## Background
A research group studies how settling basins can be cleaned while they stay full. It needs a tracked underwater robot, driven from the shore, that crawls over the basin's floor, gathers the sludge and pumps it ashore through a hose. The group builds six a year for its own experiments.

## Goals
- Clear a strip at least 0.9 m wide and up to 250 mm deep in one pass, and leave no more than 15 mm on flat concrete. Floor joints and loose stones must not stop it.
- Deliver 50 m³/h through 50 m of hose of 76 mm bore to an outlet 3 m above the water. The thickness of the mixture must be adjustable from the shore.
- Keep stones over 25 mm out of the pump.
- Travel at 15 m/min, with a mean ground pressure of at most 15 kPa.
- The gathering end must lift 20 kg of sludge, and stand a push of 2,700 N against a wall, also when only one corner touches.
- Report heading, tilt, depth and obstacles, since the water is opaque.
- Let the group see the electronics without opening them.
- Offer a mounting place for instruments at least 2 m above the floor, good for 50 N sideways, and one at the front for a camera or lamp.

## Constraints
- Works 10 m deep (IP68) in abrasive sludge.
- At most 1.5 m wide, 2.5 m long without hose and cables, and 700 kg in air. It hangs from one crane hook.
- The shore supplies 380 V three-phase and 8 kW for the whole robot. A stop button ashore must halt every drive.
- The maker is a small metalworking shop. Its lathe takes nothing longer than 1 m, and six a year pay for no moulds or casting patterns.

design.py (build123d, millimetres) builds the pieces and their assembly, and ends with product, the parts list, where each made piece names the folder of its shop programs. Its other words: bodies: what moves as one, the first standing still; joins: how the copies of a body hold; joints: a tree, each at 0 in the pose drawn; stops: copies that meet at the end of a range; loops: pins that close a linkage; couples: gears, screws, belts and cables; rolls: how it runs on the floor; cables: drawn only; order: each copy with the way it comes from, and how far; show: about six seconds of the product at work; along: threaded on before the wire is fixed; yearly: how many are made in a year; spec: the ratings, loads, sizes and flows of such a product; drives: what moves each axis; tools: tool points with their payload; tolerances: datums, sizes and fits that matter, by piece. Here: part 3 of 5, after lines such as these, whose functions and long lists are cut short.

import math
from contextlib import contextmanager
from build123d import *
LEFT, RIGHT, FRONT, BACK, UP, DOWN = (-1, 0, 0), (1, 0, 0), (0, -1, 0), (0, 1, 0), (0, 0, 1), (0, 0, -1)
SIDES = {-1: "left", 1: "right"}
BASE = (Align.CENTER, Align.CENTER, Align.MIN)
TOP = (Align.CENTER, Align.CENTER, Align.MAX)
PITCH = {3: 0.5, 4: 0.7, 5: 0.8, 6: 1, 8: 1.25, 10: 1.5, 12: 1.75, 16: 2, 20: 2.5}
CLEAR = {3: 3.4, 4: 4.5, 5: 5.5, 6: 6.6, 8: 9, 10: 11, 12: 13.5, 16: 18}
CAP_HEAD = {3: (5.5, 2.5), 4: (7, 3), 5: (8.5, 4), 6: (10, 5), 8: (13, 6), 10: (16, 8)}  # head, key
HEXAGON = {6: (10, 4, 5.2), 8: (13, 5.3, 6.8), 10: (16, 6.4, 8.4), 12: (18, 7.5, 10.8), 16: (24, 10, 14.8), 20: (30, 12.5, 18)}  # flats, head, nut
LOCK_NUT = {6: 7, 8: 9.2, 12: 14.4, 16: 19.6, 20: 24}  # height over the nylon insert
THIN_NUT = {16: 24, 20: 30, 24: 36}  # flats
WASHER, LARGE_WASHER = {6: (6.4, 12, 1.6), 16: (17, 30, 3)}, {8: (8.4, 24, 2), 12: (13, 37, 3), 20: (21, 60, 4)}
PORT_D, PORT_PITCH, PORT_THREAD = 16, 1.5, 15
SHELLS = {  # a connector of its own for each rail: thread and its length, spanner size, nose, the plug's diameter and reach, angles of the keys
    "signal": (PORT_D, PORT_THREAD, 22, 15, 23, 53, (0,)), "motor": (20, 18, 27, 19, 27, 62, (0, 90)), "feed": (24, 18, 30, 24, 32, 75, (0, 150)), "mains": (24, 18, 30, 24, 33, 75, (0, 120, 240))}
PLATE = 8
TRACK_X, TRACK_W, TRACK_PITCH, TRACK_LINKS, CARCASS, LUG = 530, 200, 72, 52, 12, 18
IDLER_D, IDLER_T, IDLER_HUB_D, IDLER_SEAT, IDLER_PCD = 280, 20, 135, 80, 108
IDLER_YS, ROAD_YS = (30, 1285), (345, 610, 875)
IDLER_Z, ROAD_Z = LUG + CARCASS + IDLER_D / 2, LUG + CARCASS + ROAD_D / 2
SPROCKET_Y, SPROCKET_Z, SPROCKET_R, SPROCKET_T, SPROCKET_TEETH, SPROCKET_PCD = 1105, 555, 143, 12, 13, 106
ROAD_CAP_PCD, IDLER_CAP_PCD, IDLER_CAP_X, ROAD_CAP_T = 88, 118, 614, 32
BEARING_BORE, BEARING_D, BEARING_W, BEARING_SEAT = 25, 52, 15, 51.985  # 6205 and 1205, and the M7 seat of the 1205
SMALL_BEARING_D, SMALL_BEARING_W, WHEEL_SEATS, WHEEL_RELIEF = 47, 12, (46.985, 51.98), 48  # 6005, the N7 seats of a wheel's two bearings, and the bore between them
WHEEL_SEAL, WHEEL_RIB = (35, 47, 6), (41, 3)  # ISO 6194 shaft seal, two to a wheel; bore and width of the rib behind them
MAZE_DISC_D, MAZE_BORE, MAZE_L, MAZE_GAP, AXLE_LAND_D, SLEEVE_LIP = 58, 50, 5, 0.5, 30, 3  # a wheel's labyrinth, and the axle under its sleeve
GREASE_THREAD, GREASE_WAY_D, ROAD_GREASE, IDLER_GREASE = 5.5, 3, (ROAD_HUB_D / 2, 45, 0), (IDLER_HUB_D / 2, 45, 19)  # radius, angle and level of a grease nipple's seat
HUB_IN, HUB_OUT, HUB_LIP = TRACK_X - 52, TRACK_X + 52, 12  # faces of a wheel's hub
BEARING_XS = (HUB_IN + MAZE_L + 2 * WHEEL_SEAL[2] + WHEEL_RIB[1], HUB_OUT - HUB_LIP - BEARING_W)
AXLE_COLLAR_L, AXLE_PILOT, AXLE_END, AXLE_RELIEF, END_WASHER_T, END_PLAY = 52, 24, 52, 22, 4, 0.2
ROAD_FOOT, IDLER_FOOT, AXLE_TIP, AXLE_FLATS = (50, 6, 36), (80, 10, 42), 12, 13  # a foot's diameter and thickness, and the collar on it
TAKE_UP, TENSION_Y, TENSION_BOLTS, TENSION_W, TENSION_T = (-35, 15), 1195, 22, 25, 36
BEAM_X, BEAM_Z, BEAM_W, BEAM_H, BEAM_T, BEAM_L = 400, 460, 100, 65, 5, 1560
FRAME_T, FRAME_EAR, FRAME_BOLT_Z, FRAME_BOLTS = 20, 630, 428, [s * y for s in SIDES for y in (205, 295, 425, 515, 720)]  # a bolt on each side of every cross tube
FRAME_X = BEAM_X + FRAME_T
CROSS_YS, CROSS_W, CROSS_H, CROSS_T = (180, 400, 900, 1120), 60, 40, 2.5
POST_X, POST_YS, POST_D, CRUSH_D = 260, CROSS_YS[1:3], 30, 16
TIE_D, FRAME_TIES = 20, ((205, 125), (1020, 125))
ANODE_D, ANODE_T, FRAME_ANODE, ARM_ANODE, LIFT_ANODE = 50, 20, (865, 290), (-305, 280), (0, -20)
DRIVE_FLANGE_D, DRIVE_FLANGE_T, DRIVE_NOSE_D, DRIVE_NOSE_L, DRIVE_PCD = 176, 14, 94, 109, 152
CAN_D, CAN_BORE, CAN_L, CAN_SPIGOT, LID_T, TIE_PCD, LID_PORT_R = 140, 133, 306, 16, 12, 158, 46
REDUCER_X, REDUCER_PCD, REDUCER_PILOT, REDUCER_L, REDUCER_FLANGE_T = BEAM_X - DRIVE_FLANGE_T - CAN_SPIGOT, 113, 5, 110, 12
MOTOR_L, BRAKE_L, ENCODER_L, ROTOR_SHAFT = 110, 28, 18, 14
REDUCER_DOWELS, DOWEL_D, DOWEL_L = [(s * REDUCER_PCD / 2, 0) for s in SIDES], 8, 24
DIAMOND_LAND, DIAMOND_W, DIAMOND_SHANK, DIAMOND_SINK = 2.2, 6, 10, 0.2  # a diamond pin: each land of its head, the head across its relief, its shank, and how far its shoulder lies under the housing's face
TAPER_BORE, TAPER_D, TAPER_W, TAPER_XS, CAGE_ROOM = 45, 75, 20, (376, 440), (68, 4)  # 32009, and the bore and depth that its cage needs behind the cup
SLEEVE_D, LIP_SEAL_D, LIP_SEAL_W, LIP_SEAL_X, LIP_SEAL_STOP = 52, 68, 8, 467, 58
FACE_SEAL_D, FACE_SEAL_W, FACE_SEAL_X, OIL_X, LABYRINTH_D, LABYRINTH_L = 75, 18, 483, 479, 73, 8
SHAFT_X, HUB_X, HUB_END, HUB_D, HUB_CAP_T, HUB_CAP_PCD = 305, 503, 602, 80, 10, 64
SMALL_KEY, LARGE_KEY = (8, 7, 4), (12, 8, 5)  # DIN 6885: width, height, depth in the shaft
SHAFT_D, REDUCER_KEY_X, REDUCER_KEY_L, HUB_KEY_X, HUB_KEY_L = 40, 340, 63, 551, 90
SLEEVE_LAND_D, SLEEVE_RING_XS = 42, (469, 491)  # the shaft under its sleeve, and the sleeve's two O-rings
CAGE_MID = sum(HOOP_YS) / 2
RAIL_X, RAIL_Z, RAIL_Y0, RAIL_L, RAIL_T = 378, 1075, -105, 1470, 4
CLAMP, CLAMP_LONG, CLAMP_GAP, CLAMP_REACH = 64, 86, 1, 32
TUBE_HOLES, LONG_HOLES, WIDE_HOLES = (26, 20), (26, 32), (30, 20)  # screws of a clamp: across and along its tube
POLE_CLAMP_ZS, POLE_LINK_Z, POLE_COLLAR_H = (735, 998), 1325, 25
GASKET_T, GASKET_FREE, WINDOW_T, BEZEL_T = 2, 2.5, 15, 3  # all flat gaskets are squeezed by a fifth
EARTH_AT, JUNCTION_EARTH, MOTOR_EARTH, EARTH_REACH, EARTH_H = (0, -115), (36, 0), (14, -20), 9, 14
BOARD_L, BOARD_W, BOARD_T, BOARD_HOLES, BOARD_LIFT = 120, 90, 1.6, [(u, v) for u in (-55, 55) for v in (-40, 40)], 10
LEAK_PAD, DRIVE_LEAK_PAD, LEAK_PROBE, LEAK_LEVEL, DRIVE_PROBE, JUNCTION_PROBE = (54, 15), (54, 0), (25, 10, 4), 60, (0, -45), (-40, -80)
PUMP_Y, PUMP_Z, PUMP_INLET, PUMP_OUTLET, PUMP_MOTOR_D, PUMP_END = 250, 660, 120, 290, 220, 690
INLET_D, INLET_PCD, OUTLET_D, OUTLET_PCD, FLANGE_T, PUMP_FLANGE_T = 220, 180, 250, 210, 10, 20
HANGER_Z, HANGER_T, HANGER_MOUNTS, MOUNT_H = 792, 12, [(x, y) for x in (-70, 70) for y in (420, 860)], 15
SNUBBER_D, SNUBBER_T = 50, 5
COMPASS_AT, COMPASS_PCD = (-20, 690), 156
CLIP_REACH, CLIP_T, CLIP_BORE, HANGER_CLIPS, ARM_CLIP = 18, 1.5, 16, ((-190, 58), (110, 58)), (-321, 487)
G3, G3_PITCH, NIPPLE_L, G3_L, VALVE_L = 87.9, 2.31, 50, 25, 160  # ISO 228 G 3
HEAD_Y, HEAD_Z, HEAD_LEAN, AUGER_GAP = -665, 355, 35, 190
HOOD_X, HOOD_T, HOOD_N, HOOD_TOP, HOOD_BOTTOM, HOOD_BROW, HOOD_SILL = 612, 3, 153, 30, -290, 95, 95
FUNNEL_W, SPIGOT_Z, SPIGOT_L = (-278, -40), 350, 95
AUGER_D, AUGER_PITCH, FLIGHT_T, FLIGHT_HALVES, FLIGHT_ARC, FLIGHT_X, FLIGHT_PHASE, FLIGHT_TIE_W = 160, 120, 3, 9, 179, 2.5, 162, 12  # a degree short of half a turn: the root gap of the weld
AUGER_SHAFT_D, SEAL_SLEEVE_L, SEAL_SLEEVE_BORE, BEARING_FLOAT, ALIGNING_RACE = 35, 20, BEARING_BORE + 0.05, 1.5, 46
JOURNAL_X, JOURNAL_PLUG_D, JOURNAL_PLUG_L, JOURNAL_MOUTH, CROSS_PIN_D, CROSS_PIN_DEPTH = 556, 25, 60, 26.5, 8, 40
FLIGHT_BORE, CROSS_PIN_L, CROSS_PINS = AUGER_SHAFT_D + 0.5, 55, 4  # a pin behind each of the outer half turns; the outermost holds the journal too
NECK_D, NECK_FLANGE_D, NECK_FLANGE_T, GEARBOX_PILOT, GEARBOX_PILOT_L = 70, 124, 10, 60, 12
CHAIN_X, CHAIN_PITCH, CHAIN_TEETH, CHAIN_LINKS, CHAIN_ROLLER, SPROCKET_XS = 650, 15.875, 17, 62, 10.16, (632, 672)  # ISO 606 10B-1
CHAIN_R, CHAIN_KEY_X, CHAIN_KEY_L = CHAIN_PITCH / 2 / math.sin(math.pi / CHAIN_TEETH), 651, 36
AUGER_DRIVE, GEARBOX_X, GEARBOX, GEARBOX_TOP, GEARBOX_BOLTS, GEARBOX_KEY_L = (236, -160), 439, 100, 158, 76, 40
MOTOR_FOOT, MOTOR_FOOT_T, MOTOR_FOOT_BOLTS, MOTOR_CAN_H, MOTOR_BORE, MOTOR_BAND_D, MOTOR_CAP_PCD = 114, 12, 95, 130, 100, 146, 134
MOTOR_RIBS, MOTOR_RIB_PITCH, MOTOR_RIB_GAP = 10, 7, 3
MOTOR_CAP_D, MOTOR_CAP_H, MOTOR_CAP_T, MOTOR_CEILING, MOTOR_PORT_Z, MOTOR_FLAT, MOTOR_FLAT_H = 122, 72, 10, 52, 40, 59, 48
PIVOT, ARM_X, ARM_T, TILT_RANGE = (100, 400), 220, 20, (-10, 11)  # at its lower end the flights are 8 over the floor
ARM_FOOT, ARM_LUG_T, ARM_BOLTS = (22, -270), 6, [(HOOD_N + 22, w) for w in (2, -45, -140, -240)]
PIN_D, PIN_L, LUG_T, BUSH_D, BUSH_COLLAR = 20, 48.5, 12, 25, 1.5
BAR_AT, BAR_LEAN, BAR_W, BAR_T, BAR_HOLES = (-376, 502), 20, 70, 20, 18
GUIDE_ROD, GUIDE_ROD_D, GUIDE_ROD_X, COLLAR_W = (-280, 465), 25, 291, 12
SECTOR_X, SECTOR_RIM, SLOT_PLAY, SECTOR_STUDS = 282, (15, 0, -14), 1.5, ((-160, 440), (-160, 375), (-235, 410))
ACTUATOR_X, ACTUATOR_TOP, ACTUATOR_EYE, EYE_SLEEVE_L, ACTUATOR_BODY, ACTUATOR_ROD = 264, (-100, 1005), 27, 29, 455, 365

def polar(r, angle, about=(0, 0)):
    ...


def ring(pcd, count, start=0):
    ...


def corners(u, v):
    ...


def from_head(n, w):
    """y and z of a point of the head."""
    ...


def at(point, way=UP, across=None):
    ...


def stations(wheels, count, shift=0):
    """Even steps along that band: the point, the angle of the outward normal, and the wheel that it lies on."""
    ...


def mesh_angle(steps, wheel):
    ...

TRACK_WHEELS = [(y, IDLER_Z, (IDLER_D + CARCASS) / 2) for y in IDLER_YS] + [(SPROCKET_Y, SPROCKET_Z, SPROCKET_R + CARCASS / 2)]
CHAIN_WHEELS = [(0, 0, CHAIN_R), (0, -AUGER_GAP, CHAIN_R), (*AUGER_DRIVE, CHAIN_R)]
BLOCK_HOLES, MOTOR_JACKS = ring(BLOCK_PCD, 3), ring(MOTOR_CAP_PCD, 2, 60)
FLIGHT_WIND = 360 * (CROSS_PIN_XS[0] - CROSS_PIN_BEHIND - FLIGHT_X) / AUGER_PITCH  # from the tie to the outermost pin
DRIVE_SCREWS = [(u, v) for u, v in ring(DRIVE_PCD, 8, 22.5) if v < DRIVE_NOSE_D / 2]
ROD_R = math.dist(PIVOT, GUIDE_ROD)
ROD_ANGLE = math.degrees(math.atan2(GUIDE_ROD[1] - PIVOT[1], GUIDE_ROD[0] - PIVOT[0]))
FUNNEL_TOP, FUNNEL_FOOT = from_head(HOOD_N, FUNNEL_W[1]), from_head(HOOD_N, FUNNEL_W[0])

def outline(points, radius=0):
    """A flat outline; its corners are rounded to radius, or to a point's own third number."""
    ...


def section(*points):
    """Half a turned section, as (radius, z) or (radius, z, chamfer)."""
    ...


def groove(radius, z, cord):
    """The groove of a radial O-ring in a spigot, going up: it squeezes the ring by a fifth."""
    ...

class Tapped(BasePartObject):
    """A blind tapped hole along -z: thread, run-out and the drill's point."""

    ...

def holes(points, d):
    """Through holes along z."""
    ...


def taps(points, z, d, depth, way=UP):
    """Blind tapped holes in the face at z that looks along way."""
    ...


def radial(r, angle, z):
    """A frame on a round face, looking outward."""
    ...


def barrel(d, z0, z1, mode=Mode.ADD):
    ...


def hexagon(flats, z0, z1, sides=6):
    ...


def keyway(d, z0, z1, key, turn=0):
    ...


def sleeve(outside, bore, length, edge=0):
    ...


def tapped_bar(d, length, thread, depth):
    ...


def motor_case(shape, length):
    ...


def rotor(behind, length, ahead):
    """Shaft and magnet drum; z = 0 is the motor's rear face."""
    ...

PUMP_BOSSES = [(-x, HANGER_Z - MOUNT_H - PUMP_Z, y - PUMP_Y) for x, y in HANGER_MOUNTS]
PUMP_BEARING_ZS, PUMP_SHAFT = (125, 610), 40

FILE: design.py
def make_auger_gearbox():
    """Right-angle gearbox: its output lies along x, in the middle of a pilot, and the motor stands along z; both side faces are tapped."""
    r, pilot, end = MOTOR_BORE / 2 - 0.05, GEARBOX_PILOT / 2 - 0.015, GEARBOX / 2 + GEARBOX_PILOT_L
    with BuildPart() as part:
        for wide, z0, z1 in ((GEARBOX, -GEARBOX / 2, 99), (GEARBOX - 8, 99, 103), (GEARBOX + 2, 103, 124), (MOTOR_FOOT - 2, 124, GEARBOX_TOP)):
            extrude(Pos(0, 0, z0) * outline(corners(wide / 2, wide / 2)[:2] + corners(wide / 2, wide / 2)[:1:-1], 3), z1 - z0)
        revolve(section((0, GEARBOX_TOP), (r, GEARBOX_TOP), *groove(r, GEARBOX_TOP + 6, 3), (r, GEARBOX_TOP + 12, 1), (0, GEARBOX_TOP + 12)), Axis.Z)
        barrel(ROTOR_SHAFT + 2, 0, GEARBOX_TOP + 12, Mode.SUBTRACT)
        revolve(at((GEARBOX / 2, 0, 0), RIGHT, BACK) * section((0, 0), (pilot, 0), *groove(pilot, GEARBOX_PILOT_L / 2, 3), (pilot, GEARBOX_PILOT_L, 1), (0, GEARBOX_PILOT_L)), Axis.X)
        with Locations(at((end, 0, 0), RIGHT)):
            Cylinder(19.03, end + GEARBOX / 2 - 10, align=TOP, mode=Mode.SUBTRACT)
        with Locations(at((-20, 0, 0), RIGHT)):
            Cylinder(36, 20.2, mode=Mode.SUBTRACT)
        with Locations(*[at((s * GEARBOX / 2, y, z), (s, 0, 0)) for s in SIDES for y, z in corners(GEARBOX_BOLTS / 2, GEARBOX_BOLTS / 2)]):
            Cylinder(4, 18, align=TOP, mode=Mode.SUBTRACT)
        with Locations(*[(*p, GEARBOX_TOP) for p in corners(MOTOR_FOOT_BOLTS / 2, MOTOR_FOOT_BOLTS / 2)]):
            Cylinder(3, 16, align=TOP, mode=Mode.SUBTRACT)
    return part.part


def make_auger_gearbox_output():
    with BuildPart() as part:
        barrel(38, -38, GEARBOX / 2 + 1)
        barrel(70, -30, -10)
        barrel(25, -12, GEARBOX, Mode.SUBTRACT)
        keyway(25, -12, GEARBOX, SMALL_KEY)
    return part.part


def make_auger_motor():
    return motor_case(Face(Wire.make_circle(42)), MOTOR_L)


def make_auger_rotor():
    return rotor(ENCODER_L - 4, MOTOR_L, GEARBOX_TOP + 12 - 20)


def make_motor_can():
    """Ribbed for cooling, on a square foot."""
    r, band = 59, MOTOR_CAN_H - 28
    levels = [band - MOTOR_RIB_PITCH * (MOTOR_RIBS - k) for k in range(MOTOR_RIBS)]
    ribs = [p for z in levels for p in ((r, z), (r - 4, z), (r - 4, z + MOTOR_RIB_GAP), (r, z + MOTOR_RIB_GAP))]
    with BuildPart() as part:
        revolve(section((MOTOR_BORE / 2, 0, 1), (78, 0), (78, MOTOR_FOOT_T), (r, MOTOR_FOOT_T), *ribs, (r, band), (MOTOR_BAND_D / 2, band), (MOTOR_BAND_D / 2, MOTOR_CAN_H, 0.5), (MOTOR_BORE / 2, MOTOR_CAN_H, 1)), Axis.Z)
        with PolarLocations(MOTOR_FOOT / 2, 4):
            Box(40, 160, MOTOR_FOOT_T + 2, align=(Align.MIN, Align.CENTER, Align.MIN), mode=Mode.SUBTRACT)
        with Locations(*corners(MOTOR_FOOT_BOLTS / 2, MOTOR_FOOT_BOLTS / 2)):
            Cylinder(CLEAR[6] / 2, MOTOR_FOOT_T, align=BASE, mode=Mode.SUBTRACT)
        taps(ring(MOTOR_CAP_PCD, 6, 30), MOTOR_CAN_H, 4, 12)
    return part.part


def make_motor_cap():
    r, hollow = MOTOR_BORE / 2 - 0.05, 44
    with BuildPart() as part:
        revolve(section((hollow, -12), (r, -12, 1), *groove(r, -6, 3), (r, 0), (MOTOR_BAND_D / 2, 0, 0.5), (MOTOR_BAND_D / 2, MOTOR_CAP_T, 1), (MOTOR_CAP_D / 2, MOTOR_CAP_T), (MOTOR_CAP_D / 2, MOTOR_CAP_H, 3),
                        (0, MOTOR_CAP_H), (0, MOTOR_CEILING), (hollow, MOTOR_CEILING)), Axis.Z)
        taps([MOTOR_EARTH], MOTOR_CEILING, 6, 13, DOWN)
        holes(ring(MOTOR_CAP_PCD, 6, 30), CLEAR[4])
        holes(MOTOR_JACKS, 4)  # two of its screws jack it off through these threads
        with Locations((-MOTOR_FLAT, 0, MOTOR_CAP_H)):
            Box(10, 60, MOTOR_FLAT_H, align=(Align.MAX, Align.CENTER, Align.MAX), mode=Mode.SUBTRACT)  # seat of the connector's face seal
        with Locations(at((0, 0, MOTOR_PORT_Z), LEFT)):
            Cylinder(SHELLS["motor"][0] / 2, MOTOR_CAP_D, align=BASE, mode=Mode.SUBTRACT)
    return part.part


# ---------------------------------------------------------------- head lift

def make_arm():
    """Drawn in y and z."""
    y, z = PIVOT
    foot, pad = [from_head(HOOD_N, w) for w in ARM_FOOT], [polar(s * BAR_W / 2, BAR_LEAN, BAR_AT) for s in (1, -1)]
    with BuildPart() as part:
        extrude(outline([(y + 35, z - 33, 32), (y + 35, z + 33, 32), (-300, 512, 40), (*pad[0], 0), (*pad[1], 0), (-440, 440, 20), (*from_head(HOOD_N + 45, ARM_FOOT[0] - 2), 10), (*foot[0], 0), (*foot[1], 0), (-340, 250, 30)]), ARM_T)
        for window in ([(-425, 372), (-355, 292), (-250, 312), (-345, 440)], [(-285, 420), (-200, 325), (30, 385), (-225, 460)]):
            extrude(outline(window, 10), ARM_T, mode=Mode.SUBTRACT)
        holes([PIVOT], BUSH_D)
        holes([GUIDE_ROD], GUIDE_ROD_D + 0.3)
        holes([ARM_CLIP], 6)
        holes([ARM_ANODE], 8)
        holes([from_head(*bolt) for bolt in ARM_BOLTS], 10)
        with Locations(*[at((*polar(s * BAR_HOLES, BAR_LEAN, BAR_AT), ARM_T / 2), (*polar(1, BAR_LEAN + 90), 0)) for s in SIDES]):
            Tapped(8, 22)
    return part.part


def make_arm_bush():
    """One from each side of the arm."""
    bore = PIN_D / 2 + 0.1
    with BuildPart() as part:
        revolve(section((bore, 0.5 - ARM_T / 2), (BUSH_D / 2 + 0.04, 0.5 - ARM_T / 2, 0.5), (BUSH_D / 2 + 0.04, 0), (19, 0), (19, BUSH_COLLAR), (bore, BUSH_COLLAR, 0.5)), Axis.Z)
    return part.part


def make_pivot_pin():
    """Shoulder pin with an M16 end; z = 0 is under its head."""
    r = PIN_D / 2 - 0.05
    with BuildPart() as part:
        revolve(section((0, -PIN_L - 30), (8, -PIN_L - 30, 1.4), (8, -PIN_L - 3), (6.6, -PIN_L - 3), (6.6, -PIN_L), (r, -PIN_L, 0.5), (r, 0), (19, 0, 0.5), (19, 22, 1.5), (0, 22)), Axis.Z)
        with Locations((15, 0, 12), (-25, 0, 12)):
            Box(10, 40, 12, align=(Align.MIN, Align.CENTER, Align.MIN), mode=Mode.SUBTRACT)  # spanner flats
    return part.part


def make_cross_bar():
    with BuildPart() as part:
        Box(2 * (ARM_X + ARM_T), BAR_W, BAR_T, align=BASE)
        with Locations(*[(*p, BAR_T) for p in corners(ARM_X + ARM_T / 2, BAR_HOLES)]):
            CounterSinkHole(CLEAR[8] / 2, 9, counter_sink_angle=90)
    return part.part


def make_guide_rod():
    with BuildPart() as part:
        Cylinder(GUIDE_ROD_D / 2, 2 * GUIDE_ROD_X)
    return part.part


def make_sector():
    """Its slot guides the head and ends its travel; drawn in y and z."""
    short = math.degrees((SLOT_PLAY - 0.2) / ROD_R)
    rim = [polar(ROD_R + 45, ROD_ANGLE + turn, PIVOT) for turn in SECTOR_RIM]
    with BuildPart() as part:
        with BuildSketch():
            with BuildLine():
                ThreePointArc(*rim)
                FilletPolyline(rim[2], (-215, 590), (-75, 465), (-75, 420), (-150, 352), rim[0], radius=15)
            make_face()
            SlotArc(Edge.make_three_point_arc(*[polar(ROD_R, ROD_ANGLE - turn, PIVOT) for turn in (TILT_RANGE[0] + short, 0, TILT_RANGE[1] - short)]), GUIDE_ROD_D + 2 * SLOT_PLAY, mode=Mode.SUBTRACT)
        extrude(amount=PLATE, dir=UP)
        holes(SECTOR_STUDS, CLEAR[10])
    return part.part


def make_sector_stud():
    return tapped_bar(POST_D, BEAM_X - SECTOR_X - PLATE, 10, 25)


def make_actuator_lug():
    """Screwed to a clamp of its own and to the cross block's, so that upright and side tube share the actuator's pull; drawn in y and z."""
    (y, z), clamp, half, top = ACTUATOR_TOP, POLE_CLAMP_ZS[1], CLAMP / 2 + 4, RAIL_Z + CLAMP_LONG / 2
    with BuildPart() as part:
        extrude(outline([(y - 22, z - 22, 20), (y + 40, z - 22, 20), (-half, clamp - CLAMP / 2), (half, clamp - CLAMP / 2), (half, top), (-half, top), (-half, z + 50, 20), (y - 22, z + 22, 20)], 4), ARM_T)
        holes([ACTUATOR_TOP], PIN_D)
        holes([(u, clamp + v) for u, v in corners(*TUBE_HOLES)] + [(u, RAIL_Z + v) for u, v in corners(*LONG_HOLES)], CLEAR[6])
    return part.part


def make_eye_sleeve():
    """The pin clamps it to the lug, and the actuator's eye swings on it."""
    return sleeve(GUIDE_ROD_D, PIN_D, EYE_SLEEVE_L, 0.5)


def make_actuator_body():
    """Its upper eye, along x, is the origin; the rod leaves along z."""
    with BuildPart() as part:
        with Locations(at((0, 0, 0), RIGHT)):
            Cylinder(20, ACTUATOR_EYE)
        barrel(26, 0, 30)
        revolve(section((0, 26), (25, 26, 3), (25, 185), (26, 185), (26, 200), (21, 200), (21, ACTUATOR_BODY - 30), (23, ACTUATOR_BODY - 30), (23, ACTUATOR_BODY, 2), (0, ACTUATOR_BODY)), Axis.Z)
        barrel(25.06, 120, ACTUATOR_BODY, Mode.SUBTRACT)
        holes([at((0, 0, 0), RIGHT)], GUIDE_ROD_D + 0.1)
    return part.part


def make_actuator_rod():
    """Its eye is the origin."""
    with BuildPart() as part:
        barrel(25, -ACTUATOR_ROD, -26)
        barrel(20, -26, 0)
        with Locations(at((0, 0, 0), RIGHT)):
            Cylinder(21, 23)
        holes([at((0, 0, 0), RIGHT)], GUIDE_ROD_D + 0.1)
    return part.part


# ---------------------------------------------------------------- standard parts

def shank(d, length):
    revolve(section((0, 0), (d / 2, 0), (d / 2, -length, min(0.6, 0.12 * d)), (0, -length)), Axis.Z)


def make_cap_screw(d, length):
    head, key = CAP_HEAD[d]
    with BuildPart() as part:
        shank(d, length)
        revolve(section((0, 0), (head / 2, 0), (head / 2, d, d / 12), (0, d)), Axis.Z)
        add(hexagon(key, 0.45 * d, d), mode=Mode.SUBTRACT)
    return part.part


def make_bolt(d, length):
    with BuildPart() as part:
        shank(d, length)
        add(hexagon(HEXAGON[d][0], 0, HEXAGON[d][1]))
    return part.part


def make_countersunk_screw(d, length):
    with BuildPart() as part:
        shank(d, length)
        revolve(section((0, 0), (1.12 * d, 0), (d / 2, -0.62 * d), (0, -0.62 * d)), Axis.Z)
        add(hexagon(5, -3, 0), mode=Mode.SUBTRACT)
    return part.part


def make_stud(d, length):
    with BuildPart() as part:
        shank(d, length)
    return part.part


def make_weld_stud():
    """ISO 13918 PT M6 x 16; its flange is welded at z = 0."""
    with BuildPart() as part:
        revolve(section((0, 0), (3.75, 0), (3.75, 1), (3, 1), (3, 16, 0.6), (0, 16)), Axis.Z)
    return part.part


def make_set_screw(d, length):
    with BuildPart() as part:
        shank(d, length)
        add(hexagon(d / 2, -0.39 * length, 0), mode=Mode.SUBTRACT)
    return part.part


def make_nut(d):
    with BuildPart() as part:
        add(hexagon(HEXAGON[d][0], 0, HEXAGON[d][2]))
        holes([(0, 0)], d)
    return part.part


def make_lock_nut(d):
    flats, _, high = HEXAGON[d]
    with BuildPart() as part:
        add(hexagon(flats, 0, high))
        revolve(section((0, high), (0.47 * flats, high), (0.4 * flats, LOCK_NUT[d]), (0, LOCK_NUT[d])), Axis.Z)
        holes([(0, 0)], d)
    return part.part


def make_thin_nut(d):
    with BuildPart() as part:
        add(hexagon(THIN_NUT[d], 0, d / 2))
        holes([(0, 0)], d)
    return part.part


def make_dowel(d, length):
    with BuildPart() as part:
        revolve(section((0, 0), (d / 2 + 0.005, 0, 0.8), (d / 2 + 0.005, length, 0.8), (0, length)), Axis.Z)  # m6
    return part.part


def make_diamond_pin():
    """Its head, from z = 0, bears on two lands along y and is free along x. The reducer's flange covers the shoulder of its thicker shank, and keeps it in."""
    head, shank, land, shoulder = DOWEL_D / 2 - 0.01, DIAMOND_SHANK / 2 + 0.01, DIAMOND_LAND / 2, REDUCER_FLANGE_T + DIAMOND_SINK  # f7 and p6
    with BuildPart() as part:
        revolve(section((0, 0), (head, 0, 0.8), (head, shoulder), (shank, shoulder), (shank, DOWEL_L, 0.5), (0, DOWEL_L)), Axis.Z)
        with BuildSketch():
            Circle(DOWEL_D)
            Polygon((DIAMOND_W / 2, 0), (land, head), (-land, head), (-DIAMOND_W / 2, 0), (-land, -head), (land, -head), align=None, mode=Mode.SUBTRACT)
        extrude(amount=shoulder, mode=Mode.SUBTRACT)
    return part.part


def make_washer(d, sizes=WASHER):
    bore, outside, thick = sizes[d]
    return sleeve(outside, bore, thick)


def make_large_washer(d):
    return make_washer(d, LARGE_WASHER)


def make_standoff():
    with BuildPart() as part:
        add(hexagon(5.5, 0, BOARD_LIFT))
        shank(3, 5)
        barrel(3, 3, BOARD_LIFT, Mode.SUBTRACT)
    return part.part


def make_key(key, length):
    """Lies in a keyseat on the +x side, its floor at x = 0."""
    with BuildPart() as part:
        with BuildSketch(Plane(origin=(0, 0, 0), x_dir=UP, z_dir=RIGHT)):
            SlotOverall(length, key[0])
        extrude(amount=key[1])
    return part.part


def make_o_ring(bore, cord):
    with BuildPart() as part:
        Torus((bore + cord) / 2, cord / 2)
    return part.part


def make_shaft_seal(bore, outside, width):
    with BuildPart() as part:
        revolve(section((bore / 2, 1), (bore / 2 + 2, 0), (outside / 2, 0), (outside / 2, width), (outside / 2 - 1.5, width), (outside / 2 - 1.5, 2), (bore / 2 + 2, 2), (bore / 2 + 2, width - 1), (bore / 2, width - 1)), Axis.Z)
    return part.part


def make_inner_ring():
    return sleeve(33.6, BEARING_BORE, BEARING_W)


def make_outer_ring():
    return sleeve(BEARING_D, 33.7, BEARING_W)


def make_small_inner_ring():
    return sleeve(32, BEARING_BORE, SMALL_BEARING_W)


def make_small_outer_ring():
    return sleeve(SMALL_BEARING_D, 32.1, SMALL_BEARING_W)


def make_grease_nipple():
    """DIN 71412 A, M6."""
    with BuildPart() as part:
        shank(6, GREASE_THREAD)
        add(hexagon(7, 0, 3))
        revolve(section((0, 3), (2.4, 3), (2.4, 6), (3.25, 7), (3.25, 8.5), (2, 10.5), (0, 10.5)), Axis.Z)
    return part.part


def make_aligning_inner_ring():
    """The ring and its two rows of balls, drawn as one"""
    with BuildPart() as part:
        with Locations((0, 0, BEARING_W / 2)):
            Sphere(ALIGNING_RACE / 2)
            Cylinder(ALIGNING_RACE, BEARING_W - 2, mode=Mode.INTERSECT)
        add(make_inner_ring())
        holes([(0, 0)], BEARING_BORE)
    return part.part


def make_aligning_outer_ring():
    with BuildPart() as part:
        barrel(BEARING_D, 0, BEARING_W)
        with Locations((0, 0, BEARING_W / 2)):
            Sphere(ALIGNING_RACE / 2 + 0.02, mode=Mode.SUBTRACT)
    return part.part


def make_taper_cone():
    with BuildPart() as part:
        revolve(section((TAPER_BORE / 2, 0), (29, 0), (33, TAPER_W), (TAPER_BORE / 2, TAPER_W)), Axis.Z)
    return part.part


def make_taper_cup():
    with BuildPart() as part:
        revolve(section((29.03, 0), (TAPER_D / 2, 0), (TAPER_D / 2, 15.5), (32.13, 15.5)), Axis.Z)
    return part.part


# ---------------------------------------------------------------- list of pieces

STEEL, ALLOY, RUBBER = "stainless steel 304", "aluminium 6061-T6", "rubber NBR"
MADE = {
    (STEEL, "stainless steel"): "Beam, Cross tube, Crush sleeve, Pivot lug, End washer, Sprocket, Sprocket cap, Track shaft, Hoop, Hoop foot, Gusset, "
                                "Inlet flange, Outlet flange, Inlet pipe, Dilution pipe, Riser pipe, Hood, Hood rib, Grille bar, Grille cross bar, Funnel, Funnel cheek, "
                                "Suction spigot, Gearbox bracket, Hood stiffener, Arm lug, Auger drive shaft, Left flight, Right flight, Flight tie, "
                                "Pivot pin, Guide rod, Rod collar, Sector, Tensioner post, Eye sleeve, Snubbing washer",
    ("stainless steel 2205", "stainless steel"): "Side tube",  # duplex 1.4462: the whole robot hangs from these tubes
    ("stainless steel 420", "stainless steel"): "Axle, Idler axle, Auger shaft, Plain journal, Driven journal, Drive sleeve, Seal sleeve, Wheel sleeve",  # axles, auger shafts and journals are 1.4021 bar, bought quenched and tempered to 800 MPa
    (ALLOY, "aluminium"): "Post, Hanger plate, Road wheel, Road wheel cap, Idler hub, Idler disc, Idler cap, Drive housing, Drive lid, Lower pole, Upper pole, Tube cap, Long cap, Wide cap, Pole cap, Tube saddle, "
                          "Shelf block, Cross block, Pole block, Pole link, Pole collar, Shelf, Lift plate, Riser guide, Mount plate, Mount bar, Tray, Junction box, Junction lid, Bearing block, Blind cover, "
                          "Seal cover, Arm, Cross bar, Tension block, Sprocket hub, Drive can, Left end plate, Right end plate, Window bezel, Side frame, Sector stud, Actuator lug, Tether plate, "
                          "Frame tie, Riser strap, Floating block, Gearbox neck, Bearing spacer, Lip strip",
    ("aluminium 5052-H32", "aluminium"): "Left box wall, Right box wall, Box back, Box flange",
    (ALLOY, "#2c2e30 paint"): "Motor can, Motor cap",
    (RUBBER, "black rubber"): "Junction gasket, Inlet gasket, Outlet gasket, Scraper lip",
    (RUBBER, "#3634a8 plastic"): "Window gasket",
    ("acetal (POM)", "black plastic"): "Arm bush",
    ("phosphor bronze", "bronze"): "Tensioner disc",
    ("PC", "clear blue"): "Window",
    ("FR4", "green plastic"): "Controller board"}
PIECES = {name: {"folder": name.lower().replace(" ", "_"), "material": material, "finish": finish} for (material, finish), names in MADE.items() for name in names.split(", ")}


def thread(d, start, end, male=False, pitch=None):
    return {"male": male, "d": d, "pitch": pitch or PITCH[d], "from": list(start), "to": list(end)}


def buy(name, what, finish="stainless steel", grams=None, material=STEEL, threads=(), **more):
    PIECES[name] = {"bought": what, "finish": finish, "material": material, **({"grams": grams} if grams else {}), **({"threads": list(threads)} if threads else {}), **more}


PIECES["Axle"]["threads"] = PIECES["Idler axle"]["threads"] = [thread(20, (0, 0, -AXLE_END), (0, 0, -AXLE_RELIEF), True)]
PIECES["Drive housing"]["threads"] = [thread(d, (*p, CAN_SPIGOT), (*p, CAN_SPIGOT + DRIVE_FLANGE_T)) for d, points in ((6, ring(TIE_PCD, 4, 45)), (8, DRIVE_SCREWS)) for p in points]
PIECES["Pivot pin"]["threads"] = [thread(16, (0, 0, -PIN_L - 30), (0, 0, -PIN_L - 3), True)]
DARK, PORT_THREADS = "#26282a paint", [thread(PORT_D, (0, 0, 0), (0, 0, -PORT_THREAD), True, PORT_PITCH)]
G3_ENDS = [thread(G3, (0, 0, s * VALVE_L / 2), (0, 0, s * (VALVE_L / 2 - G3_L)), pitch=G3_PITCH) for s in SIDES]
TRACK_MOTOR = "brushless motor 300 V 750 W 3000 rpm with brake, encoder and planetary reducer 140:1"
AUGER_MOTOR = "brushless motor 300 V 750 W 3000 rpm with encoder and submersible right-angle gearbox 30:1"
PUMP = "submersible slurry pump 60 m3/h at 15 m, with motor 380 V 5.5 kW 1750 rpm and thermal cut-out"
ACTUATOR = "submersible ball screw actuator 300 V 200 W, 4 kN (5 kN peak), 150 mm stroke, with holding brake, encoder, potentiometer and adjustable limit switches"
HAND_VALVE, MOTOR_VALVE = "full-bore ball valve G3 with lever", "full-bore ball valve G3 with submersible 24 V 20 W actuator, 50 N m"
SWIVEL, ALIGNING = "hose swivel G3 with 76 mm tail", "stainless self-aligning ball bearing 1205, 25 x 52 x 15"
buy("Rubber track", "rubber track 200 x 72 x 52 with steel cords and links", "#2b2e32 rubber", 24000, "rubber NR")
buy("Track reducer", TRACK_MOTOR, "steel", 3900, "steel C45")
buy("Track reducer output", TRACK_MOTOR, "steel", 2600, "steel C45")
buy("Track motor", TRACK_MOTOR, DARK, 2100, ALLOY)
buy("Track rotor", TRACK_MOTOR, "steel", 900, "steel C45")
buy("Track brake", TRACK_MOTOR, "blackened steel", 600, "steel C45")
buy("Track encoder", TRACK_MOTOR, "black plastic", 110, "PA6-GF30")
buy("Auger gearbox", AUGER_MOTOR, "aluminium", 3800, ALLOY, [thread(8, (s * GEARBOX / 2, y, z), (s * (GEARBOX / 2 - 18), y, z)) for s in SIDES for y, z in corners(GEARBOX_BOLTS / 2, GEARBOX_BOLTS / 2)]
    + [thread(6, (*p, GEARBOX_TOP), (*p, GEARBOX_TOP - 16)) for p in corners(MOTOR_FOOT_BOLTS / 2, MOTOR_FOOT_BOLTS / 2)])
buy("Auger gearbox output", AUGER_MOTOR, "stainless steel", 950)
buy("Auger motor", AUGER_MOTOR, DARK, 2100, ALLOY)
buy("Auger rotor", AUGER_MOTOR, "steel", 1000, "steel C45")
buy("Auger encoder", AUGER_MOTOR, "black plastic", 110, "PA6-GF30")
buy("Pump casing", PUMP, DARK, 33000, "cast iron", [thread(16, (*p, -PUMP_INLET), (*p, PUMP_FLANGE_T - PUMP_INLET)) for p in ring(INLET_PCD, 8, 22.5)])
buy("Pump housing", PUMP, DARK, 26000, "cast iron", [thread(12, (x, y, z), (x, y - 24, z)) for x, y, z in PUMP_BOSSES])
buy("Pump stator", PUMP, "copper", 19000, "electrical steel M400-50A")
buy("Pump rotor", PUMP, "steel", 19000)
buy("Pump bearing", PUMP, "steel", 600, "bearing steel 100Cr6")
buy("Pump seal", PUMP, "stainless steel", 400)
buy("Actuator body", ACTUATOR, grams=3900)
buy("Actuator rod", ACTUATOR, "chrome", 900)
buy("Hand valve", HAND_VALVE, grams=4300, threads=G3_ENDS)

buy("Hand valve ball", HAND_VALVE, grams=1700)
buy("Lever grip", HAND_VALVE, "#2f6f4a plastic", 40, "PVC")
buy("Dilution valve", MOTOR_VALVE, grams=4300, threads=G3_ENDS)
buy("Dilution ball", MOTOR_VALVE, grams=1500)
buy("Valve actuator", MOTOR_VALVE, DARK, 2200, ALLOY)
buy("Swivel body", SWIVEL, grams=2400, threads=[thread(G3, (0, 0, 0), (0, 0, G3_L), pitch=G3_PITCH)])
buy("Swivel spindle", SWIVEL, grams=1800)
buy("Strainer", "intake strainer G3", threads=[thread(G3, (0, 0, 0), (0, 0, -G3_L), True, G3_PITCH)], grams=700)
buy("Hose elbow", "elbow G3 with 76 mm hose tail", threads=[thread(G3, (0, 0, -6), (0, 0, -6 - G3_L), True, G3_PITCH)], grams=1500)
buy("Weld nipple", "weld nipple G3", threads=[thread(G3, (0, 0, NIPPLE_L), (0, 0, NIPPLE_L - G3_L), True, G3_PITCH)])
buy("Long elbow", "butt-weld elbow 3 inch, 90 degrees, long radius")
buy("Short elbow", "butt-weld elbow 3 inch, 90 degrees, short radius")
buy("Riser elbow", "butt-weld elbow 3 inch, 45 degrees, long radius")
buy("Tee", "butt-weld tee 3 inch")
buy("Riser cone", "butt-weld concentric cone 5 x 3 inch")
buy("Discharge hose", "ribbed suction and delivery hose, 76 mm bore", "#a8322e plastic", 3800, "rubber NR")
buy("Hose cuff", "cuff of the ribbed suction hose, 76 mm bore", "#4a2a26 plastic", 230, "rubber NR")
buy("Hose clamp", "T-bolt hose clamp 86-94")
buy("Hose ferrule", "crimp ferrule for 76 mm hose", "aluminium", material=ALLOY)
buy("Rubber mount", "centre-bonded rubber mount M12 with steel sleeve, one half", "black rubber", material="rubber NR")
buy("Chain", "roller chain 10B-1 of hardened steel, zinc flake coated, 22 kN breaking load, 62 links", "steel", material="alloy steel 42CrMo4")
buy("Chain sprocket", "stainless sprocket 10B-1, 17 teeth, hub 40 long, bore 25 with keyway")
buy("Lifting eye", "lifting eye DIN 580 M16", threads=[thread(16, (0, 0, 0), (0, 0, -27), True)])
CONNECTORS = {"signal": ("Socket", "Plug", "24 V, 6 poles, cable to 12 mm", 45), "motor": ("Motor socket", "Motor plug", "600 V 15 A, 4 power and 12 screened signal poles, cable to 16 mm", 60),
              "feed": ("Feed socket", "Feed plug", "600 V DC 25 A, 3 power and 10 signal poles, cable to 21 mm", 90), "mains": ("Mains socket", "Mains plug", "600 V AC 25 A, 4 power and 2 signal poles, cable to 21 mm", 95)}
for shell, (fixed, free, rating, grams) in CONNECTORS.items():
    d, length = SHELLS[shell][:2]
    buy(fixed, what := f"keyed underwater connector M{d} x 1.5 with face seal, {rating}", threads=[thread(d, (0, 0, 0), (0, 0, -length), True, PORT_PITCH)])
    buy(free, what, "black rubber", grams, "PA6-GF30")
buy("Shore plug", "keyed mains supply plug of the tether, three-phase 600 V 32 A with earth, IP68", "black rubber", 220, "PA6-GF30")
buy("Feed shore plug", "keyed DC supply plug of the tether, 600 V 32 A with earth and signal poles, IP68", "black rubber", 180, "PA6-GF30")
buy("Tether grip", "stainless mesh cable grip for 18 to 25 mm, with thimble eye, 5 kN working load", grams=140)
buy("Air grip", "stainless mesh cable grip for 9 to 12 mm, with thimble eye", grams=45)
buy("Lashing", "polypropylene rope 10 mm, spliced into a loop", "#3c3f42 plastic", material="PP")
buy("Float", "foam ball float 200 mm with eye, 3.7 kg of lift", "#55575a plastic", 450, "HDPE")
buy("Sling ferrule", "pressed ferrule for 10 mm wire rope", "#4c4f52 paint", material=ALLOY)
buy("Anode", "aluminium-zinc-indium anode, disc 50 x 20", "#a4a8ab paint", material="aluminium A356")
buy("Cross pin", f"ISO2338 {CROSS_PIN_D}x{CROSS_PIN_L}")
buy("Dowel", f"hardened and ground diamond locating pin, shank {DIAMOND_SHANK} p6, head {DOWEL_D} f7, {DOWEL_L} long", "steel", material="bearing steel 100Cr6")
buy("Aligning inner ring", ALIGNING, material="stainless steel 420", grams=80)
buy("Aligning outer ring", ALIGNING, material="stainless steel 420", grams=60)
buy("Air coupling", "quick coupling for 10 mm air tube", "brass", material="brass C360")
buy("Cable clip", "rubber-lined cable clamp 16 mm")
buy("Tether clamp", "twin cable clamp DIN 3015-3, 20 mm, with cover plate", "black plastic", 70, "PP")
buy("Earth lug", "tinned ring terminal M6 for 2.5 mm2", "steel", material="copper")
buy("Bearing shim", "bearing shim rings 68 x 75", "steel", material="spring steel")
buy("Blanking plug", "blanking plug M16 x 1.5 with seal", "#6b6a66 paint", threads=PORT_THREADS)
buy("Air fitting", "push-in fitting M16 x 1.5 with seal, inward non-return valve and 1 mm orifice, for 10 mm tube", "#2f7fe0 plastic", 20, "acetal (POM)", PORT_THREADS)
buy("Air outlet", "push-in fitting M16 x 1.5 with seal and outward non-return valve, for 10 mm tube", "#2f7fe0 plastic", 20, "acetal (POM)", PORT_THREADS)
buy("Relief valve", "submersible pressure relief valve M16 x 1.5 with seal, opens at 0.3 bar", threads=PORT_THREADS)
buy("Sonar", "scanning sonar 24 V 5 W, 700 kHz", "#34363a plastic", 600, "acetal (POM)")
buy("Compass", "submersible heading, tilt and depth sensor 24 V 3 W", DARK, 2600, ALLOY)
buy("Motor driver", "servo driver 300 V 5 A, 12 A peak, with isolated CAN, current limit, inputs for encoder, potentiometer and two limit switches, and brake output", "#30343a paint", 600, ALLOY)
buy("Converter", "isolated DC converter 300 V to 24 V 100 W", "aluminium", 250, ALLOY)
buy("Contactor", "DC contactor 450 V 30 A with auxiliary contact, coil 24 V 3 W", "#c23a2a plastic", 300, "PA6-GF30 V0")
buy("Precharge relay", "precharge relay 450 V 10 A with 100 ohm 50 W resistor, coil 24 V 1 W", "#30343a plastic", 120, "PA6-GF30 V0")
buy("Terminal block", "terminal block 600 V 32 A with fuses and earth terminals", "#9aa3ad plastic", 300, "PA6-GF30 V0")
buy("Leak probe", "self-adhesive leak probe with lead and plug", "#3a62b0 plastic", 3, "PVC")
buy("Standoff", "hexagon standoff M3 x 10, male and female", "brass", material="brass C360", threads=[thread(3, (0, 0, 0), (0, 0, -5), True), thread(3, (0, 0, BOARD_LIFT), (0, 0, 3))])
buy("Weld stud", "weld stud M6 x 16", "aluminium", material="aluminium 5052-H32", threads=[thread(6, (0, 0, 16), (0, 0, 2), True)])
buy("Shaft seal", "shaft seal 30 x 42 x 7, for 5 bar", "black rubber", material=RUBBER)
buy("Wheel seal", "shaft seal 35 x 47 x 6, for 5 bar", "black rubber", material=RUBBER)
buy("Grease nipple", "stainless grease nipple DIN 71412 A M6", threads=[thread(6, (0, 0, 0), (0, 0, -GREASE_THREAD), True)])
buy("Bracket shim", "stainless shim washers 9 x 24, a pack of 0.5 to 3.5")
buy("Drive seal", "shaft seal 52 x 68 x 8, for 5 bar", "black rubber", material=RUBBER)
buy("Face seal", "mechanical face seal cartridge 52 x 75 x 18, silicon carbide faces, for slurry at 5 bar", grams=180)
buy("Taper cone", "taper roller bearing 32009", "steel", material="bearing steel 100Cr6")
buy("Taper cup", "taper roller bearing 32009", "steel", material="bearing steel 100Cr6")
for name, (key, length) in {"Reducer key": (LARGE_KEY, REDUCER_KEY_L), "Hub key": (LARGE_KEY, HUB_KEY_L), "Chain key": (SMALL_KEY, CHAIN_KEY_L), "Gearbox key": (SMALL_KEY, GEARBOX_KEY_L)}.items():
    buy(name, f"parallel key DIN 6885 A {key[0]} x {key[1]} x {length}, 1.4021 quenched and tempered", material="stainless steel 420")
for d in LARGE_WASHER:
    buy(f"Large washer M{d}", f"large washer ISO 7093 M{d}")
for name, size in {"Inner ring": 6205, "Outer ring": 6205, "Small inner ring": 6005, "Small outer ring": 6005}.items():
    buy(name, f"BEARING {size}", material="stainless steel 420")  # open, so that the grease passes, and with C3 play for their tight seats
O_RINGS = {"Cap O ring": (50, 2), "Idler O ring": (95, 3), "Axle O ring": (AXLE_LAND_D, 2), "Sleeve O ring": (SLEEVE_LAND_D, 2), "Can O ring": (128, 3), "Motor O ring": (95, 3), "Cover O ring": (50, 2), "Neck O ring": (55, 3)}
PIECES.update({name: {"bought": f"ORING {bore}x{cord}"} for name, (bore, cord) in O_RINGS.items()})
STANDARDS = {"Screw": "ISO4762", "Bolt": "ISO4017", "Countersunk screw": "ISO10642", "Set screw": "ISO4026", "Tie rod": "ROD", "Nut": "ISO4032", "Lock nut": "ISO7040", "Thin nut": "ISO4035", "Washer": "ISO7089"}


# ---------------------------------------------------------------- places, in the order of assembly
# Every thread without a lock nut is set with locking compound, which also keeps the water out of it; the G 3 threads are set with pipe sealant.
# The window screws have a nylon patch instead, because the compound crazes polycarbonate.
# O-rings go in as "opened": they are stretched over their spigots, or folded into their bores

PLACES, BODIES, JOINS, JOINTS, COUPLES, DRIVES, ORDER = {}, {"frame": []}, [], [], [], [], []
BENCH = [ORDER]


def place(piece, where, body="frame"):
    if (kind := piece.rpartition(" ")[0]) in STANDARDS:
        PIECES[piece] = {"bought": f"{STANDARDS[kind]} {piece.split()[-1]}", "finish": "stainless steel", "material": STEEL}
    PLACES.setdefault(piece, []).append(where)
    BODIES.setdefault(body, []).append(name := f"{piece}-{len(PLACES[piece])}")
    return name


def axis(where, way=UP):
    return (where * Pos(*way)).position - where.position


def step(names, way, travel):
    """A way is a word, a direction, or a list of moves from the place outward."""
    if isinstance(way, (str, list)):
        how = {"in_place": way} if isinstance(way, str) else {"path": [list(move) for move in way]}
    else:
        how = {"from": list(Vector(way).normalized()), "travel": travel} if way else {}
    BENCH[-1].append({"put": names, **how})
    return names


def put(piece, places, way=None, travel=60, body="frame"):
    """Places copies of a piece and fits them in one step; the first piece on the bench has no way in."""
    names = step([place(piece, where, body) for where in (places if isinstance(places, list) else [places])], way, travel)
    return names if isinstance(places, list) else names[0]


def fasten(piece, where, points=((0, 0),), z=0, body="frame"):
    """Screws, nuts or washers at points of a face, each from its own +z."""
    length = float(piece.partition("x")[2] or 16)
    return put(piece, [where * Pos(*p, z) for p in points], axis(where), length + 4, body)


def fasten_round(piece, where, points, z=0, body="frame"):
    """The same round a pipe or a can: one side, then the other."""
    for s in SIDES:
        fasten(piece, where, [p for p in points if s * p[0] > 0], z, body)


@contextmanager
def group(name, way, travel=0):
    """What is built aside and then fitted as one."""
    BENCH.append([])
    yield
    steps, name = BENCH.pop(), f"{name} {sum(map(len, PLACES.values()))}"
    BENCH[-1].append({"group": name, "steps": steps})
    step(["@" + name], way, travel)


def join(kind, others, one):
    JOINS.extend([other, one, kind] for other in (others if isinstance(others, list) else [others]))


def hinge(name, on, moves, where, **more):
    JOINTS.append({"name": name, "type": "hinge", "on": on, "moves": moves, "at": list(where.position), "axis": list(more.pop("axis", None) or axis(where)), **more})


def side(s, x, y=0, z=0):
    """A frame on the left or right side whose z points outward and whose y points up."""
    return at((s * x, y, z), (s, 0, 0), (0, s, 0))


def upright(s, x, thick):
    """Where a plate drawn in y and z stands, with its inner face at x."""
    return at((x if s > 0 else -x - thick, 0, 0), RIGHT, BACK)


def ball_bearings(places, way, body, outer_body, rings=("Inner ring", "Outer ring")):
    step([name for where in places for name in (place(rings[0], where, body), place(rings[1], where, outer_body))], way, 140)
    return BENCH[-1][-1]["put"]


def gasket(piece, face):
    """A flat gasket on a face, as thick as it is before the screws squeeze it."""
    put(piece, face * Pos(0, 0, (GASKET_T - GASKET_FREE) / 2), axis(face), 20)


def connector(where, shell, body="frame"):
    """An underwater connector in a port; gives the ends of its cable, outside and inside."""
    _, length, *_, reach, _ = SHELLS[shell]
    step([place(piece, where, body) for piece in CONNECTORS[shell][:2]], axis(where), 25)
    return [body, list((where * Pos(0, 0, reach)).position), list(axis(where))], [body, list((where * Pos(0, 0, -length)).position), list(-axis(where))]


def anode(where, body="frame"):
    put("Anode", where, axis(where), 10, body)
    fasten("Screw M8x30", where, z=ANODE_T, body=body)


def grease_nipple(hub, seat, body):
    where = hub * radial(*seat)
    put("Grease nipple", where, axis(where), 15, body)


def clamp_cap_on(cap, where, pattern, tube, screw="Screw M6x45", plate=0):
    """A cap on the +x side of where, and the four screws that squeeze it on the tube."""
    name = put(cap, where, axis(where, RIGHT), 24)
    join("clamp", name, tube)
    if not plate:
        clamp_screws(where, pattern, screw)
    return name


def clamp_screws(where, pattern, screw, plate=0):
    fasten(screw, where * at((CLAMP_REACH + plate, 0, 0), RIGHT, BACK), corners(*pattern))


def cable_clip(where, body="frame"):
    """Gives the cable's point in the clip, looking ahead and looking back."""
    put("Cable clip", where, axis(where), 25, body)
    fasten("Screw M6x12", where, z=2 * CLIP_T, body=body)
    point = list((where * Pos(0, CLIP_REACH, CLIP_BORE / 2 + CLIP_T)).position)
    return [[body, point, list(axis(where, way))] for way in (RIGHT, LEFT)]


FLIP, HALF_TURN, PORTS, EARTHS, PROBES, CLIPS = Rot(180, 0, 0), Rot(0, 0, 180), {}, {}, {}, []

# Chassis, TIG-welded in a jig
cross_tubes = put("Cross tube", [Pos(0, y, BEAM_Z - BEAM_T - CROSS_H / 2) for y in CROSS_YS])
for s in SIDES:
    join("weld", cross_tubes, put("Beam", at((s * BEAM_X, CAGE_MID, BEAM_Z), (0, -s, 0), (-s, 0, 0)), (s, 0, 0), 130))
LUG_XS = (ARM_X - 2 - LUG_T, ARM_X + ARM_T + 2)
for x in LUG_XS:
    join("weld", put("Pivot lug", [upright(s, x, LUG_T) * Pos(*PIVOT) for s in SIDES], FRONT, 100), cross_tubes[0])
SLEEVE_Z = BEAM_Z - BEAM_T - CROSS_T - CROSS_H
for tube, y in zip(cross_tubes[1:3], POST_YS):
    join("weld", put("Crush sleeve", [Pos(s * POST_X, y, SLEEVE_Z) for s in SIDES], DOWN, 50), tube)
put("Post", [Pos(s * POST_X, y, BEAM_Z - BEAM_T) for s in SIDES for y in POST_YS], UP)
fasten("Bolt M10x60", at((0, 0, SLEEVE_Z), DOWN, RIGHT), [(s * POST_X, -y) for s in SIDES for y in POST_YS])


def track_drive(s, body):
    """The sealed drive, built on the bench and lowered into the side frame's fork."""
    out, inward = (s, 0, 0), (-s, 0, 0)
    line = lambda x: side(s, x, SPROCKET_Y, SPROCKET_Z)
    mesh = mesh_angle(stations(TRACK_WHEELS, TRACK_LINKS, 0.5), 2)
    turned = lambda x: line(x) * Rot(0, 0, mesh if s > 0 else 180 - mesh)
    with group("track drive", UP, 180):
        housing = put("Drive housing", line(REDUCER_X))
        with group("track shaft", inward, 260):
            shaft = put("Track shaft", turned(SHAFT_X), body=body)
            for where, way in ((line(TAPER_XS[0]), inward), (line(TAPER_XS[1] + TAPER_W) * FLIP, out)):
                cone, cup = step([place("Taper cone", where, body), place("Taper cup", where)], way, 150)
                join("press", cone, shaft)
            put("Reducer key", turned(REDUCER_KEY_X) * Pos(SHAFT_D / 2 - LARGE_KEY[2], 0, 0), axis(turned(0), RIGHT), 15, body)
        put("Bearing shim", line(REDUCER_X + REDUCER_PILOT), inward, 80)
        with group("drive sleeve", out, 150):
            put("Drive sleeve", turned(TAPER_XS[1] + TAPER_W), body=body)
            put("Sleeve O ring", [line(x) for x in SLEEVE_RING_XS], "opened", body=body)
        join("press", [put("Drive seal", line(LIP_SEAL_X), out, 140), put("Face seal", line(FACE_SEAL_X), out, 130)], housing)
        for way in (UP, DOWN):  # the plugs of the oil chamber, sealed and locked with anaerobic thread sealant
            join("glue", fasten("Set screw M6x10", at(line(OIL_X).position, way), z=DRIVE_NOSE_D / 2 - 1), housing)
        # The pilot alone centres the reducer. Its torque goes through two diamond pins, pressed into the housing, their lands along the bolt circle
        join("press", put("Dowel", [line(REDUCER_X - REDUCER_FLANGE_T) * Pos(*p) for p in REDUCER_DOWELS], inward, 30), housing)
        rear = REDUCER_X - REDUCER_L - MOTOR_L
        reducer, output, motor, spindle, *_ = step([place("Track reducer", line(REDUCER_X)), place("Track reducer output", turned(REDUCER_X), body), place("Track motor", line(rear)),
                                                    place("Track rotor", line(rear), body + " rotor"), place("Track brake", line(rear - BRAKE_L)), place("Track encoder", line(rear - BRAKE_L - ENCODER_L))], inward, 80)
        fasten("Screw M6x25", line(REDUCER_X - REDUCER_FLANGE_T) * FLIP, ring(REDUCER_PCD, 6, 30))
        put("Can O ring", line(REDUCER_X + 8), "opened")
        lid = REDUCER_X + CAN_SPIGOT - CAN_L - LID_T
        put("Drive can", line(lid + LID_T), inward, CAN_L)
        with group("drive lid", inward, 40):
            PROBES[body] = line(lid + LID_T) * Pos(*DRIVE_PROBE)
            join("glue", put("Drive lid", line(lid)), put("Leak probe", PROBES[body], out, 30))
            put("Can O ring", line(lid + LID_T + CAN_SPIGOT - 8), "opened")
            PORTS[body] = connector(line(lid) * Pos(*polar(LID_PORT_R, 45)) * FLIP, "motor")
        put("Tie rod M6x340", [line(BEAM_X - 2 - 340) * FLIP * Pos(*p) for p in ring(TIE_PCD, 4, 45)], inward, 350)
        fasten("Lock nut M6", line(lid) * FLIP, ring(TIE_PCD, 4, 45))
    fasten("Screw M8x35", line(FRAME_X), DRIVE_SCREWS)
    for seat in (turned(HUB_KEY_X), turned(HUB_KEY_X) * HALF_TURN):
        put("Hub key", seat * Pos(SHAFT_D / 2 - LARGE_KEY[2], 0, 0), [axis(seat, RIGHT) * 6, Vector(out) * 120], body=body)
    put("Sprocket hub", turned(HUB_X), out, 120, body)
    sprocket = put("Sprocket", turned(TRACK_X - SPROCKET_T / 2), out, 100, body)
    fasten("Screw M8x25", turned(TRACK_X + SPROCKET_T / 2), ring(SPROCKET_PCD, 6), body=body)
    put("Sprocket cap", turned(HUB_END), out, 20, body)
    fasten("Screw M6x20", turned(HUB_END + HUB_CAP_T), ring(HUB_CAP_PCD, 6, 30), body=body)
    fasten("Bolt M12x30", turned(HUB_END + HUB_CAP_T), body=body)
    hinge(body, "frame", body, line(TRACK_X), axis=RIGHT)
    hinge(body + " rotor", "frame", body + " rotor", line(rear + MOTOR_L / 2), axis=RIGHT)
    COUPLES.append({"follows": body + " rotor", "drive": body, "ratio": 140, "between": [spindle, output], "unit": True})
    DRIVES.append({"joint": body, "by": [motor, spindle], "rated": 280, "peak": 560, "speed": 128, "brake": True})
    return sprocket


def track_wheel(s, y, z, body):
    """An idler or a twin road wheel. Bearings and seals are pressed in on the bench, and it slides on its stub axle as one.
    It is filled with grease, which leaves by both lips and the labyrinth and drives the grit out."""
    out, inward, idler = (s, 0, 0), (-s, 0, 0), z == IDLER_Z
    line = lambda x: side(s, x, y, z)
    with group(body, out, 70):
        put("Idler axle" if idler else "Axle", line(FRAME_X))
        with group("wheel sleeve", out, 110):
            put("Wheel sleeve", line(FRAME_X + AXLE_COLLAR_L))
            put("Axle O ring", line(FRAME_X + AXLE_COLLAR_L + MAZE_L), "opened")
        with group("wheel", out, 180):
            tread = hub = put("Idler hub" if idler else "Road wheel", line(TRACK_X), body=body)
            join("press", ball_bearings([line(BEARING_XS[0])], out, "frame", body, ("Small inner ring", "Small outer ring"))[1], hub)
            put("Bearing spacer", line(BEARING_XS[0] + SMALL_BEARING_W), out, 130)
            join("press", ball_bearings([line(BEARING_XS[1])], out, "frame", body)[1], hub)
            for count in (2, 1):
                join("press", put("Wheel seal", line(HUB_IN + MAZE_L + count * WHEEL_SEAL[2]) * FLIP, inward, 60, body), hub)
            if idler:
                tread = put("Idler disc", line(TRACK_X - IDLER_T / 2), inward, 70, body)
                fasten("Screw M8x35", line(TRACK_X - IDLER_T / 2) * FLIP, ring(IDLER_PCD, 4), body=body)
            grease_nipple(line(TRACK_X), IDLER_GREASE if idler else ROAD_GREASE, body)
        put("End washer", line(BEARING_XS[1] + BEARING_W), out, 130)
        fasten("Screw M8x20", line(BEARING_XS[1] + BEARING_W + END_WASHER_T))
        face, thick, pcd = (IDLER_CAP_X, PLATE, IDLER_CAP_PCD) if idler else (HUB_OUT, ROAD_CAP_T, ROAD_CAP_PCD)
        with group("cap", out, 60):
            put("Idler cap" if idler else "Road wheel cap", line(face), body=body)
            put("Idler O ring" if idler else "Cap O ring", line(face - 5), "opened", body=body)
        fasten("Screw M5x20" if idler else "Screw M5x40", line(face + thick), ring(pcd, 4, 20), body=body)
    hinge(body, "frame", body, line(TRACK_X), axis=RIGHT)
    return tread


AXLES = {"front idler": (IDLER_YS[0], IDLER_Z), "rear idler": (IDLER_YS[1], IDLER_Z), **{f"road wheel {k + 1}": (y, ROAD_Z) for k, y in enumerate(ROAD_YS)}}
for s, hand in SIDES.items():
    outer, inner = side(s, FRAME_X), side(s, BEAM_X) * FLIP
    with group("track unit", (s, 0, 0), 420):
        put("Side frame", upright(s, BEAM_X, FRAME_T))
        sprocket = track_drive(s, hand + " track")
        treads = {f"{hand} {name}": track_wheel(s, y, z, f"{hand} {name}") for name, (y, z) in AXLES.items()}
        put("Large washer M20", [inner * Pos(s * y, -z) for y, z in AXLES.values()], (-s, 0, 0), 55)
        put("Lock nut M20", [inner * Pos(s * y, -z, LARGE_WASHER[20][2]) for y, z in AXLES.values()], (-s, 0, 0), 55)
        with group("tensioner", UP, 60):
            put("Tension block", outer * Pos(s * TENSION_Y, IDLER_Z))
            with group("tension bolt", FRONT, 110):
                bolt = at((s * (FRAME_X + TENSION_T / 2), IDLER_YS[1] - IDLER_FOOT[2] / 2 - 110, IDLER_Z), FRONT)
                put("Bolt M12x110", bolt)
                put("Nut M12", bolt * Pos(0, 0, bolt.position.Y - TENSION_Y + TENSION_W / 2), BACK, 110)
        fasten("Screw M8x35", inner, [(s * TENSION_Y, -IDLER_Z + v) for v in (-TENSION_BOLTS, TENSION_BOLTS)])
        anode(inner * Pos(s * FRAME_ANODE[0], -FRAME_ANODE[1]))
    put("Bolt M12x25", [inner * Pos(s * (CAGE_MID + y), -FRAME_BOLT_Z, BEAM_T) for y in FRAME_BOLTS], (-s, 0, 0), 85)
    belt = put("Rubber track", at((s * TRACK_X, 0, 0), RIGHT, BACK), "wound")  # it is endless: levered on with the rear idler run forward, then tensioned
    COUPLES += [{"follows": name, "drive": hand + " track", "between": [tread, sprocket], "belt": belt} for name, tread in treads.items()]
put("Frame tie", [side(1, -BEAM_X, *p) for p in FRAME_TIES], DOWN, 70)
for s in SIDES:
    fasten("Bolt M10x40", side(s, FRAME_X), [(s * y, z) for y, z in FRAME_TIES])

# Pump, hung from its plate
PUMP_AT = at((0, PUMP_Y, PUMP_Z), BACK, LEFT)
with group("pump", UP, 500):
    _, _, pump_stator, pump_rotor, *_ = step([place("Pump casing", PUMP_AT), place("Pump housing", PUMP_AT), place("Pump stator", PUMP_AT), place("Pump rotor", PUMP_AT, "impeller"),
                                              place("Pump seal", PUMP_AT * Pos(0, 0, 68)), *[place("Pump bearing", PUMP_AT * Pos(0, 0, z)) for z in PUMP_BEARING_ZS]], None, 0)
    put("Rubber mount", [Pos(*p, HANGER_Z) * FLIP for p in HANGER_MOUNTS], UP)
    put("Hanger plate", Pos(0, 0, HANGER_Z), UP, 200)
    put("Rubber mount", [Pos(*p, HANGER_Z + HANGER_T) for p in HANGER_MOUNTS], UP)
    CLIPS += [cable_clip(Pos(*p, HANGER_Z) * FLIP) for p in HANGER_CLIPS]
    fasten("Snubbing washer", Pos(0, 0, HANGER_Z + HANGER_T + MOUNT_H), HANGER_MOUNTS)
    fasten("Bolt M12x65", Pos(0, 0, HANGER_Z + HANGER_T + MOUNT_H + SNUBBER_T), HANGER_MOUNTS)
fasten("Bolt M10x30", Pos(0, 0, HANGER_Z + HANGER_T), [(s * POST_X, y) for s in SIDES for y in POST_YS])
put("Compass", Pos(*COMPASS_AT, HANGER_Z + HANGER_T), UP)
fasten("Screw M6x20", Pos(*COMPASS_AT, HANGER_Z + HANGER_T + 10), ring(COMPASS_PCD, 4, 45))
hinge("impeller", "frame", "impeller", PUMP_AT * Pos(0, 0, 380), axis=FRONT)  # clockwise seen from the motor, so that the vanes' tips trail
DRIVES.append({"joint": "impeller", "by": [pump_stator, pump_rotor], "rated": 30, "peak": 45, "speed": 10500})

# Head
HEAD = Pos(0, HEAD_Y, HEAD_Z) * Rot(HEAD_LEAN, 0, 0)
OUT_OF_HOOD, BEHIND_HOOD, CHAIN_STEPS = axis(HEAD, FRONT), axis(HEAD, BACK), stations(CHAIN_WHEELS, CHAIN_LINKS)
SHAFTS = ("upper auger", "lower auger", "auger drive")
FUNNEL_AT = Pos(0, FUNNEL_FOOT[0], FUNNEL_TOP[1])
GEARBOX_AT = Pos(GEARBOX_X, *from_head(*AUGER_DRIVE))
SPIGOT_AT = at((0, FUNNEL_FOOT[0] + HOOD_T, SPIGOT_Z), BACK)


def key_angle(k):
    """Where a shaft's key points. An auger's sprocket meshes on the tooth that brings its flights nearest to their phase."""
    mesh, tooth = mesh_angle(CHAIN_STEPS, k), 360 / CHAIN_TEETH
    return mesh + tooth * round((90 - FLIGHT_PHASE + FLIGHT_WIND - HEAD_LEAN - mesh) / tooth) if k < 2 else mesh


def shaft_at(k, x, keyed=False):
    """A frame on an auger's axis, or on the drive shaft's, with z to the right."""
    return HEAD * at((x, *CHAIN_WHEELS[k][:2]), RIGHT, BACK) * Rot(0, 0, key_angle(k) if keyed else 0)


def on_shaft(k, s, x):
    """A frame on that axis, on the left or the right, with z outward."""
    return shaft_at(k, s * x) * (FLIP if s < 0 else Location())


def aligning_bearing(k, s, play=0):
    return ball_bearings([on_shaft(k, s, HOOD_X - play) * FLIP], (s, 0, 0), SHAFTS[k], "head", ("Aligning inner ring", "Aligning outer ring"))
